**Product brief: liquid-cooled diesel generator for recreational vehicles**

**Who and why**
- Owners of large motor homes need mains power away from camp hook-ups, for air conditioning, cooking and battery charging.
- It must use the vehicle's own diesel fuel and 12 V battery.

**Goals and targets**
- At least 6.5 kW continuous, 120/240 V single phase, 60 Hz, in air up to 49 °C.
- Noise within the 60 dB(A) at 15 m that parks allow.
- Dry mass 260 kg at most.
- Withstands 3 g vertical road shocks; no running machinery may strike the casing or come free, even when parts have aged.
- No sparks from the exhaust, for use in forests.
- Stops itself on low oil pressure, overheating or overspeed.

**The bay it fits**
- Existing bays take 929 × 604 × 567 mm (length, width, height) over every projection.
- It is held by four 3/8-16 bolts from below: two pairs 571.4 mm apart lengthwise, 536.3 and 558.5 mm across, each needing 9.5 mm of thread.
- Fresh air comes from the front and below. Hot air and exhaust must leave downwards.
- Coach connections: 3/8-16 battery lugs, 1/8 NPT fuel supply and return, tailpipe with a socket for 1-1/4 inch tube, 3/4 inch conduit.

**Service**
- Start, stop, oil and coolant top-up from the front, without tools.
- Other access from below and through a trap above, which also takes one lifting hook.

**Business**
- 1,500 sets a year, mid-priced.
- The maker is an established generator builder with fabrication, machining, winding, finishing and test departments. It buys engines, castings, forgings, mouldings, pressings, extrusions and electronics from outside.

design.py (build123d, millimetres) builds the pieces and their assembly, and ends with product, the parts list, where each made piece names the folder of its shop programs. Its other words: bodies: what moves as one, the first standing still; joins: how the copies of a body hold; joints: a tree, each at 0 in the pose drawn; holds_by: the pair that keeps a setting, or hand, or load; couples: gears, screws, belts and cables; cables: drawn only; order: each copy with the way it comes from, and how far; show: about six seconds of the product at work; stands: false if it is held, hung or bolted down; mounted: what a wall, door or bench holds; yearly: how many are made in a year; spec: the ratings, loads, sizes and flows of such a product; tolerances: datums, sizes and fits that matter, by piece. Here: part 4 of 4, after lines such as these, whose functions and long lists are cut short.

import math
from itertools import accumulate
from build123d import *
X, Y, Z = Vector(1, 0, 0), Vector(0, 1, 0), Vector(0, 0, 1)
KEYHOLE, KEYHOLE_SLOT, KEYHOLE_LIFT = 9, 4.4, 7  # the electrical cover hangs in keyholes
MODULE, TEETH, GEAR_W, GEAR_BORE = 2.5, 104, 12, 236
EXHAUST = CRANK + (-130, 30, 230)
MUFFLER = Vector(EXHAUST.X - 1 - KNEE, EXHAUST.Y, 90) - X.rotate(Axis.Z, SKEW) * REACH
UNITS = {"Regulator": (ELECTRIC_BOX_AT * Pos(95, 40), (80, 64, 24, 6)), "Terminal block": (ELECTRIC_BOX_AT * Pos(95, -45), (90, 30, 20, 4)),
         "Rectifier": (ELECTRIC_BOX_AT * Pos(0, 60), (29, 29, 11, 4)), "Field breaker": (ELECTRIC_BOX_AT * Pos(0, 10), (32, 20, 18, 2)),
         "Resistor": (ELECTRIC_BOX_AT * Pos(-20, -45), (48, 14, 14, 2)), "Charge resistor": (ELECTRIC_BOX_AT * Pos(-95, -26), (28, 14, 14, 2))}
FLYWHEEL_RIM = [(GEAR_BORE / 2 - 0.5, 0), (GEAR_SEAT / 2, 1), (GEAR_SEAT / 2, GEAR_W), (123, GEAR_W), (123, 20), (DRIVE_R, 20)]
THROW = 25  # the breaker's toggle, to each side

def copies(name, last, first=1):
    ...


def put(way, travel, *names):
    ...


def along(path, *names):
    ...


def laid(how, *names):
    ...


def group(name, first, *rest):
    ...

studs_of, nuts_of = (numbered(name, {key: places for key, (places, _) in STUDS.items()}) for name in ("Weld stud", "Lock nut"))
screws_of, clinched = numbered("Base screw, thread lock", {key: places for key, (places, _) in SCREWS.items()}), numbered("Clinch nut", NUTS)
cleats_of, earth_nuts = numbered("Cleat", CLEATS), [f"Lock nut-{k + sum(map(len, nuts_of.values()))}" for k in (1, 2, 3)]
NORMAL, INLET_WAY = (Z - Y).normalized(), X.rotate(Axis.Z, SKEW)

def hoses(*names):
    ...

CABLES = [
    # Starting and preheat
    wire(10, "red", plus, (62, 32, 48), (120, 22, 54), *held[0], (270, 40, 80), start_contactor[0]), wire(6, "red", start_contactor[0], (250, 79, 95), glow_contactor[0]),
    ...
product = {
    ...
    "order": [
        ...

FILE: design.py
        group("control plate", "Control plate-1", put(-NORMAL, 20, *studs_of["Control plate-1"]), put(-NORMAL, 20, *nuts_of["Control plate-1"]), put(-NORMAL, 20, "Control gasket"),
              put(NORMAL, 50, "Hour meter"), put(NORMAL, 50, "Start switch", "Start rocker"),
              along([-NORMAL * 6, -(Y + Z) * 5, -NORMAL * 30], "Main breaker-1", "Breaker toggle-1"), put(NORMAL, 20, *copies("Breaker screw", 4)), put(NORMAL, 50, "Fuse holder"),
              put(-NORMAL, 30, "Preheat switch", "Preheat button"), put(-NORMAL, 60, "Panel nut-1"), put(NORMAL, 20, "Panel nut-2")),
        group("control box", "Control box-1", put(-Y - Z, 20, "Wire grommet-3")),
        group("electrical box", "Electrical box-1", put(Y, 30, *copies("Earth stud", 3, 2))),

        group("front", "Front panel-1", put(Y, 30, *studs_of["shelf"], *studs_of["loom"], *cleats_of["Front panel"]), put(Y, 30, "@electrical box"), put(-Y, 80, *earth_nuts[1:]), put(Y, 30, "Front pad"),
              put(Y, 20, *copies("Standoff", 4)), put(Z, 20, *copies("Wire grommet", 2), *copies("Cover grommet", 9, 7)), put(-Y, 80, "Control board"), put(-Y, 80, *copies("Board screw, thread lock", 4)),
              put(-Y, 80, *UNITS), put(-Y, 80, *copies("Unit screw", 12)), along([Z * 45, Y * 80], *copies("Loom clip", 2)), along([Z * 45, Y * 80], *copies("Unit screw", 14, 13)),
              put(Y, 80, *copies("Panel clip", 2)), put(Y, 80, *nuts_of["loom"]), put(-Y, 200, "@control frame"), put(Y, 30, *nuts_of["frame"]),
              put(-NORMAL, 60, "@control box"), put(-NORMAL, 90, *nuts_of["box"]), put(NORMAL, 70, "@control plate"), put(NORMAL, 20, *copies("Plate screw", 4)),
              along([-X * 45, Y * 160], "Overflow tank-1"), put(Y, 150, "Tank shelf"),
              put(Y, 200, *nuts_of["shelf"]), along([-Z * 20, Y * 120], "Tank barb-1"), put(X + Z, 60, "Coolant cap")),
        put(-Y, 200, "@front"), put(-Z, 30, *screws_of["front"]), put(-X, 30, *copies("Left screw", 3)),
        *hoses("Oil fill hose-1", "Dipstick hose-1", "Overflow hose-1"), put(NORMAL, 30, "Oil cap"), laid("threaded", "Dipstick blade-1"), put(NORMAL, 50, "Dipstick handle"),
        group("rear", "Rear panel-1", put(-Y, 30, "Rear pad")), put(Y, 40, "@rear"), put(Y, 30, *screws_of["rear"]), put(-X, 30, *copies("Left screw", 6, 4)),
        group("top", "Top panel-1", put(-Z, 30, *studs_of["Top panel-1"], *copies("Ball stud", 9, 7)), put(-Z, 30, "Top pad"), put(Z, 20, *copies("Cover grommet", 6))),
        put(Z, 40, "@top"), along([-Z * 16, X * 60], *nuts_of["Top panel-1"]), put(-X, 30, *copies("Left screw", 8, 7)), put(Y, 30, *copies("Rear screw", 3)),
        group("right", "Right panel-1", put(-X, 30, *cleats_of["Right panel"]), put(-X, 30, "Right pad")),
        put(X, 40, "@right"), put(-Z, 30, *screws_of["right"]), put(Y, 30, *copies("Rear screw", 6, 4)),
        group("cover cleat", cleats_of["Electrical cover"][0], put(Z, 20, *clinched["cover"])),
        group("electrical cover", "Electrical cover-1", put(Y, 20, *copies("Cover pin", 4)), put(Y, 20, "@cover cleat"), put(Y, 40, "Electrical gasket")),
        along([Z * KEYHOLE_LIFT, -Y * 40], "@electrical cover"), put(-Z, 100, "Cover screw, thread lock"),
        along([-Y * 15, -Z * 20], "Service door-1"), along([-X * 15, -Z * 20], "Service door-2"), put(-Z, 30, *copies("Door screw", 4)),
        group("lifting cover", "Lifting cover-1", put(-Z, 20, *copies("Ball stud", 4)), put(-Z, 20, "Lifting gasket")), put(Z, 30, "@lifting cover"),
        group("fill cover", "Fill cover-1", put(-Z, 20, *copies("Ball stud", 6, 5)), put(-Z, 20, "Fill gasket")), put(Z, 30, "@fill cover")],
    "show": [{"move": {"breaker": 2 * THROW}, "seconds": 0.5}, {"move": {"preheat": 3}, "seconds": 0.5}, {"move": {"preheat": 0}, "seconds": 0.3},
             {"move": {"rocker": 10}, "seconds": 0.4}, {"move": {"crank": 360}, "seconds": 1}, {"move": {"rocker": 0, "crank": 720}, "seconds": 0.4, "steady": True},
             {"move": {"breaker": 0, "crank": 1260}, "seconds": 0.5, "steady": True}, {"move": {"crank": 3600}, "seconds": 2.4, "steady": True}],
    "cables": CABLES,
    "tolerances": {
        "Flywheel": {"datums": [[60, 0, 0]], "features": [{"at": [FLYWHEEL_RIM[1][0], 0, GEAR_W / 2], "size": "js6"}]},
        "Ring gear": {"datums": [[GEAR_BORE / 2 + 4, 0, GEAR_W]], "features": [{"at": [GEAR_BORE / 2, 0, GEAR_W / 2], "size": "JS6"}]}},
    "stands": False,
    "mounted": copies("Mounting boss", 4),
    "spec": {"size": [929, 604, 567], "grams": 230000, "volts": 240, "watts": 7500, "rpm": 1950, "use": "vehicle", "ambient": 49,
             "mates": [["Mounting boss-1", "3/8-16"]], "hot": {"Muffler shell-1": 400, "Exhaust pipe-1": 450},
             "loads": [{"joint": "rotor", "newton_metres": 24}, {"joint": "crank", "newton_metres": 48}, {"joint": "fan", "newton_metres": 3}],
             "flows": [{"of": "exhaust gas", "in": list(EXHAUST - 10 * X), "out": [MUFFLER.X, MUFFLER.Y, 5], "bore": 28}]},
}
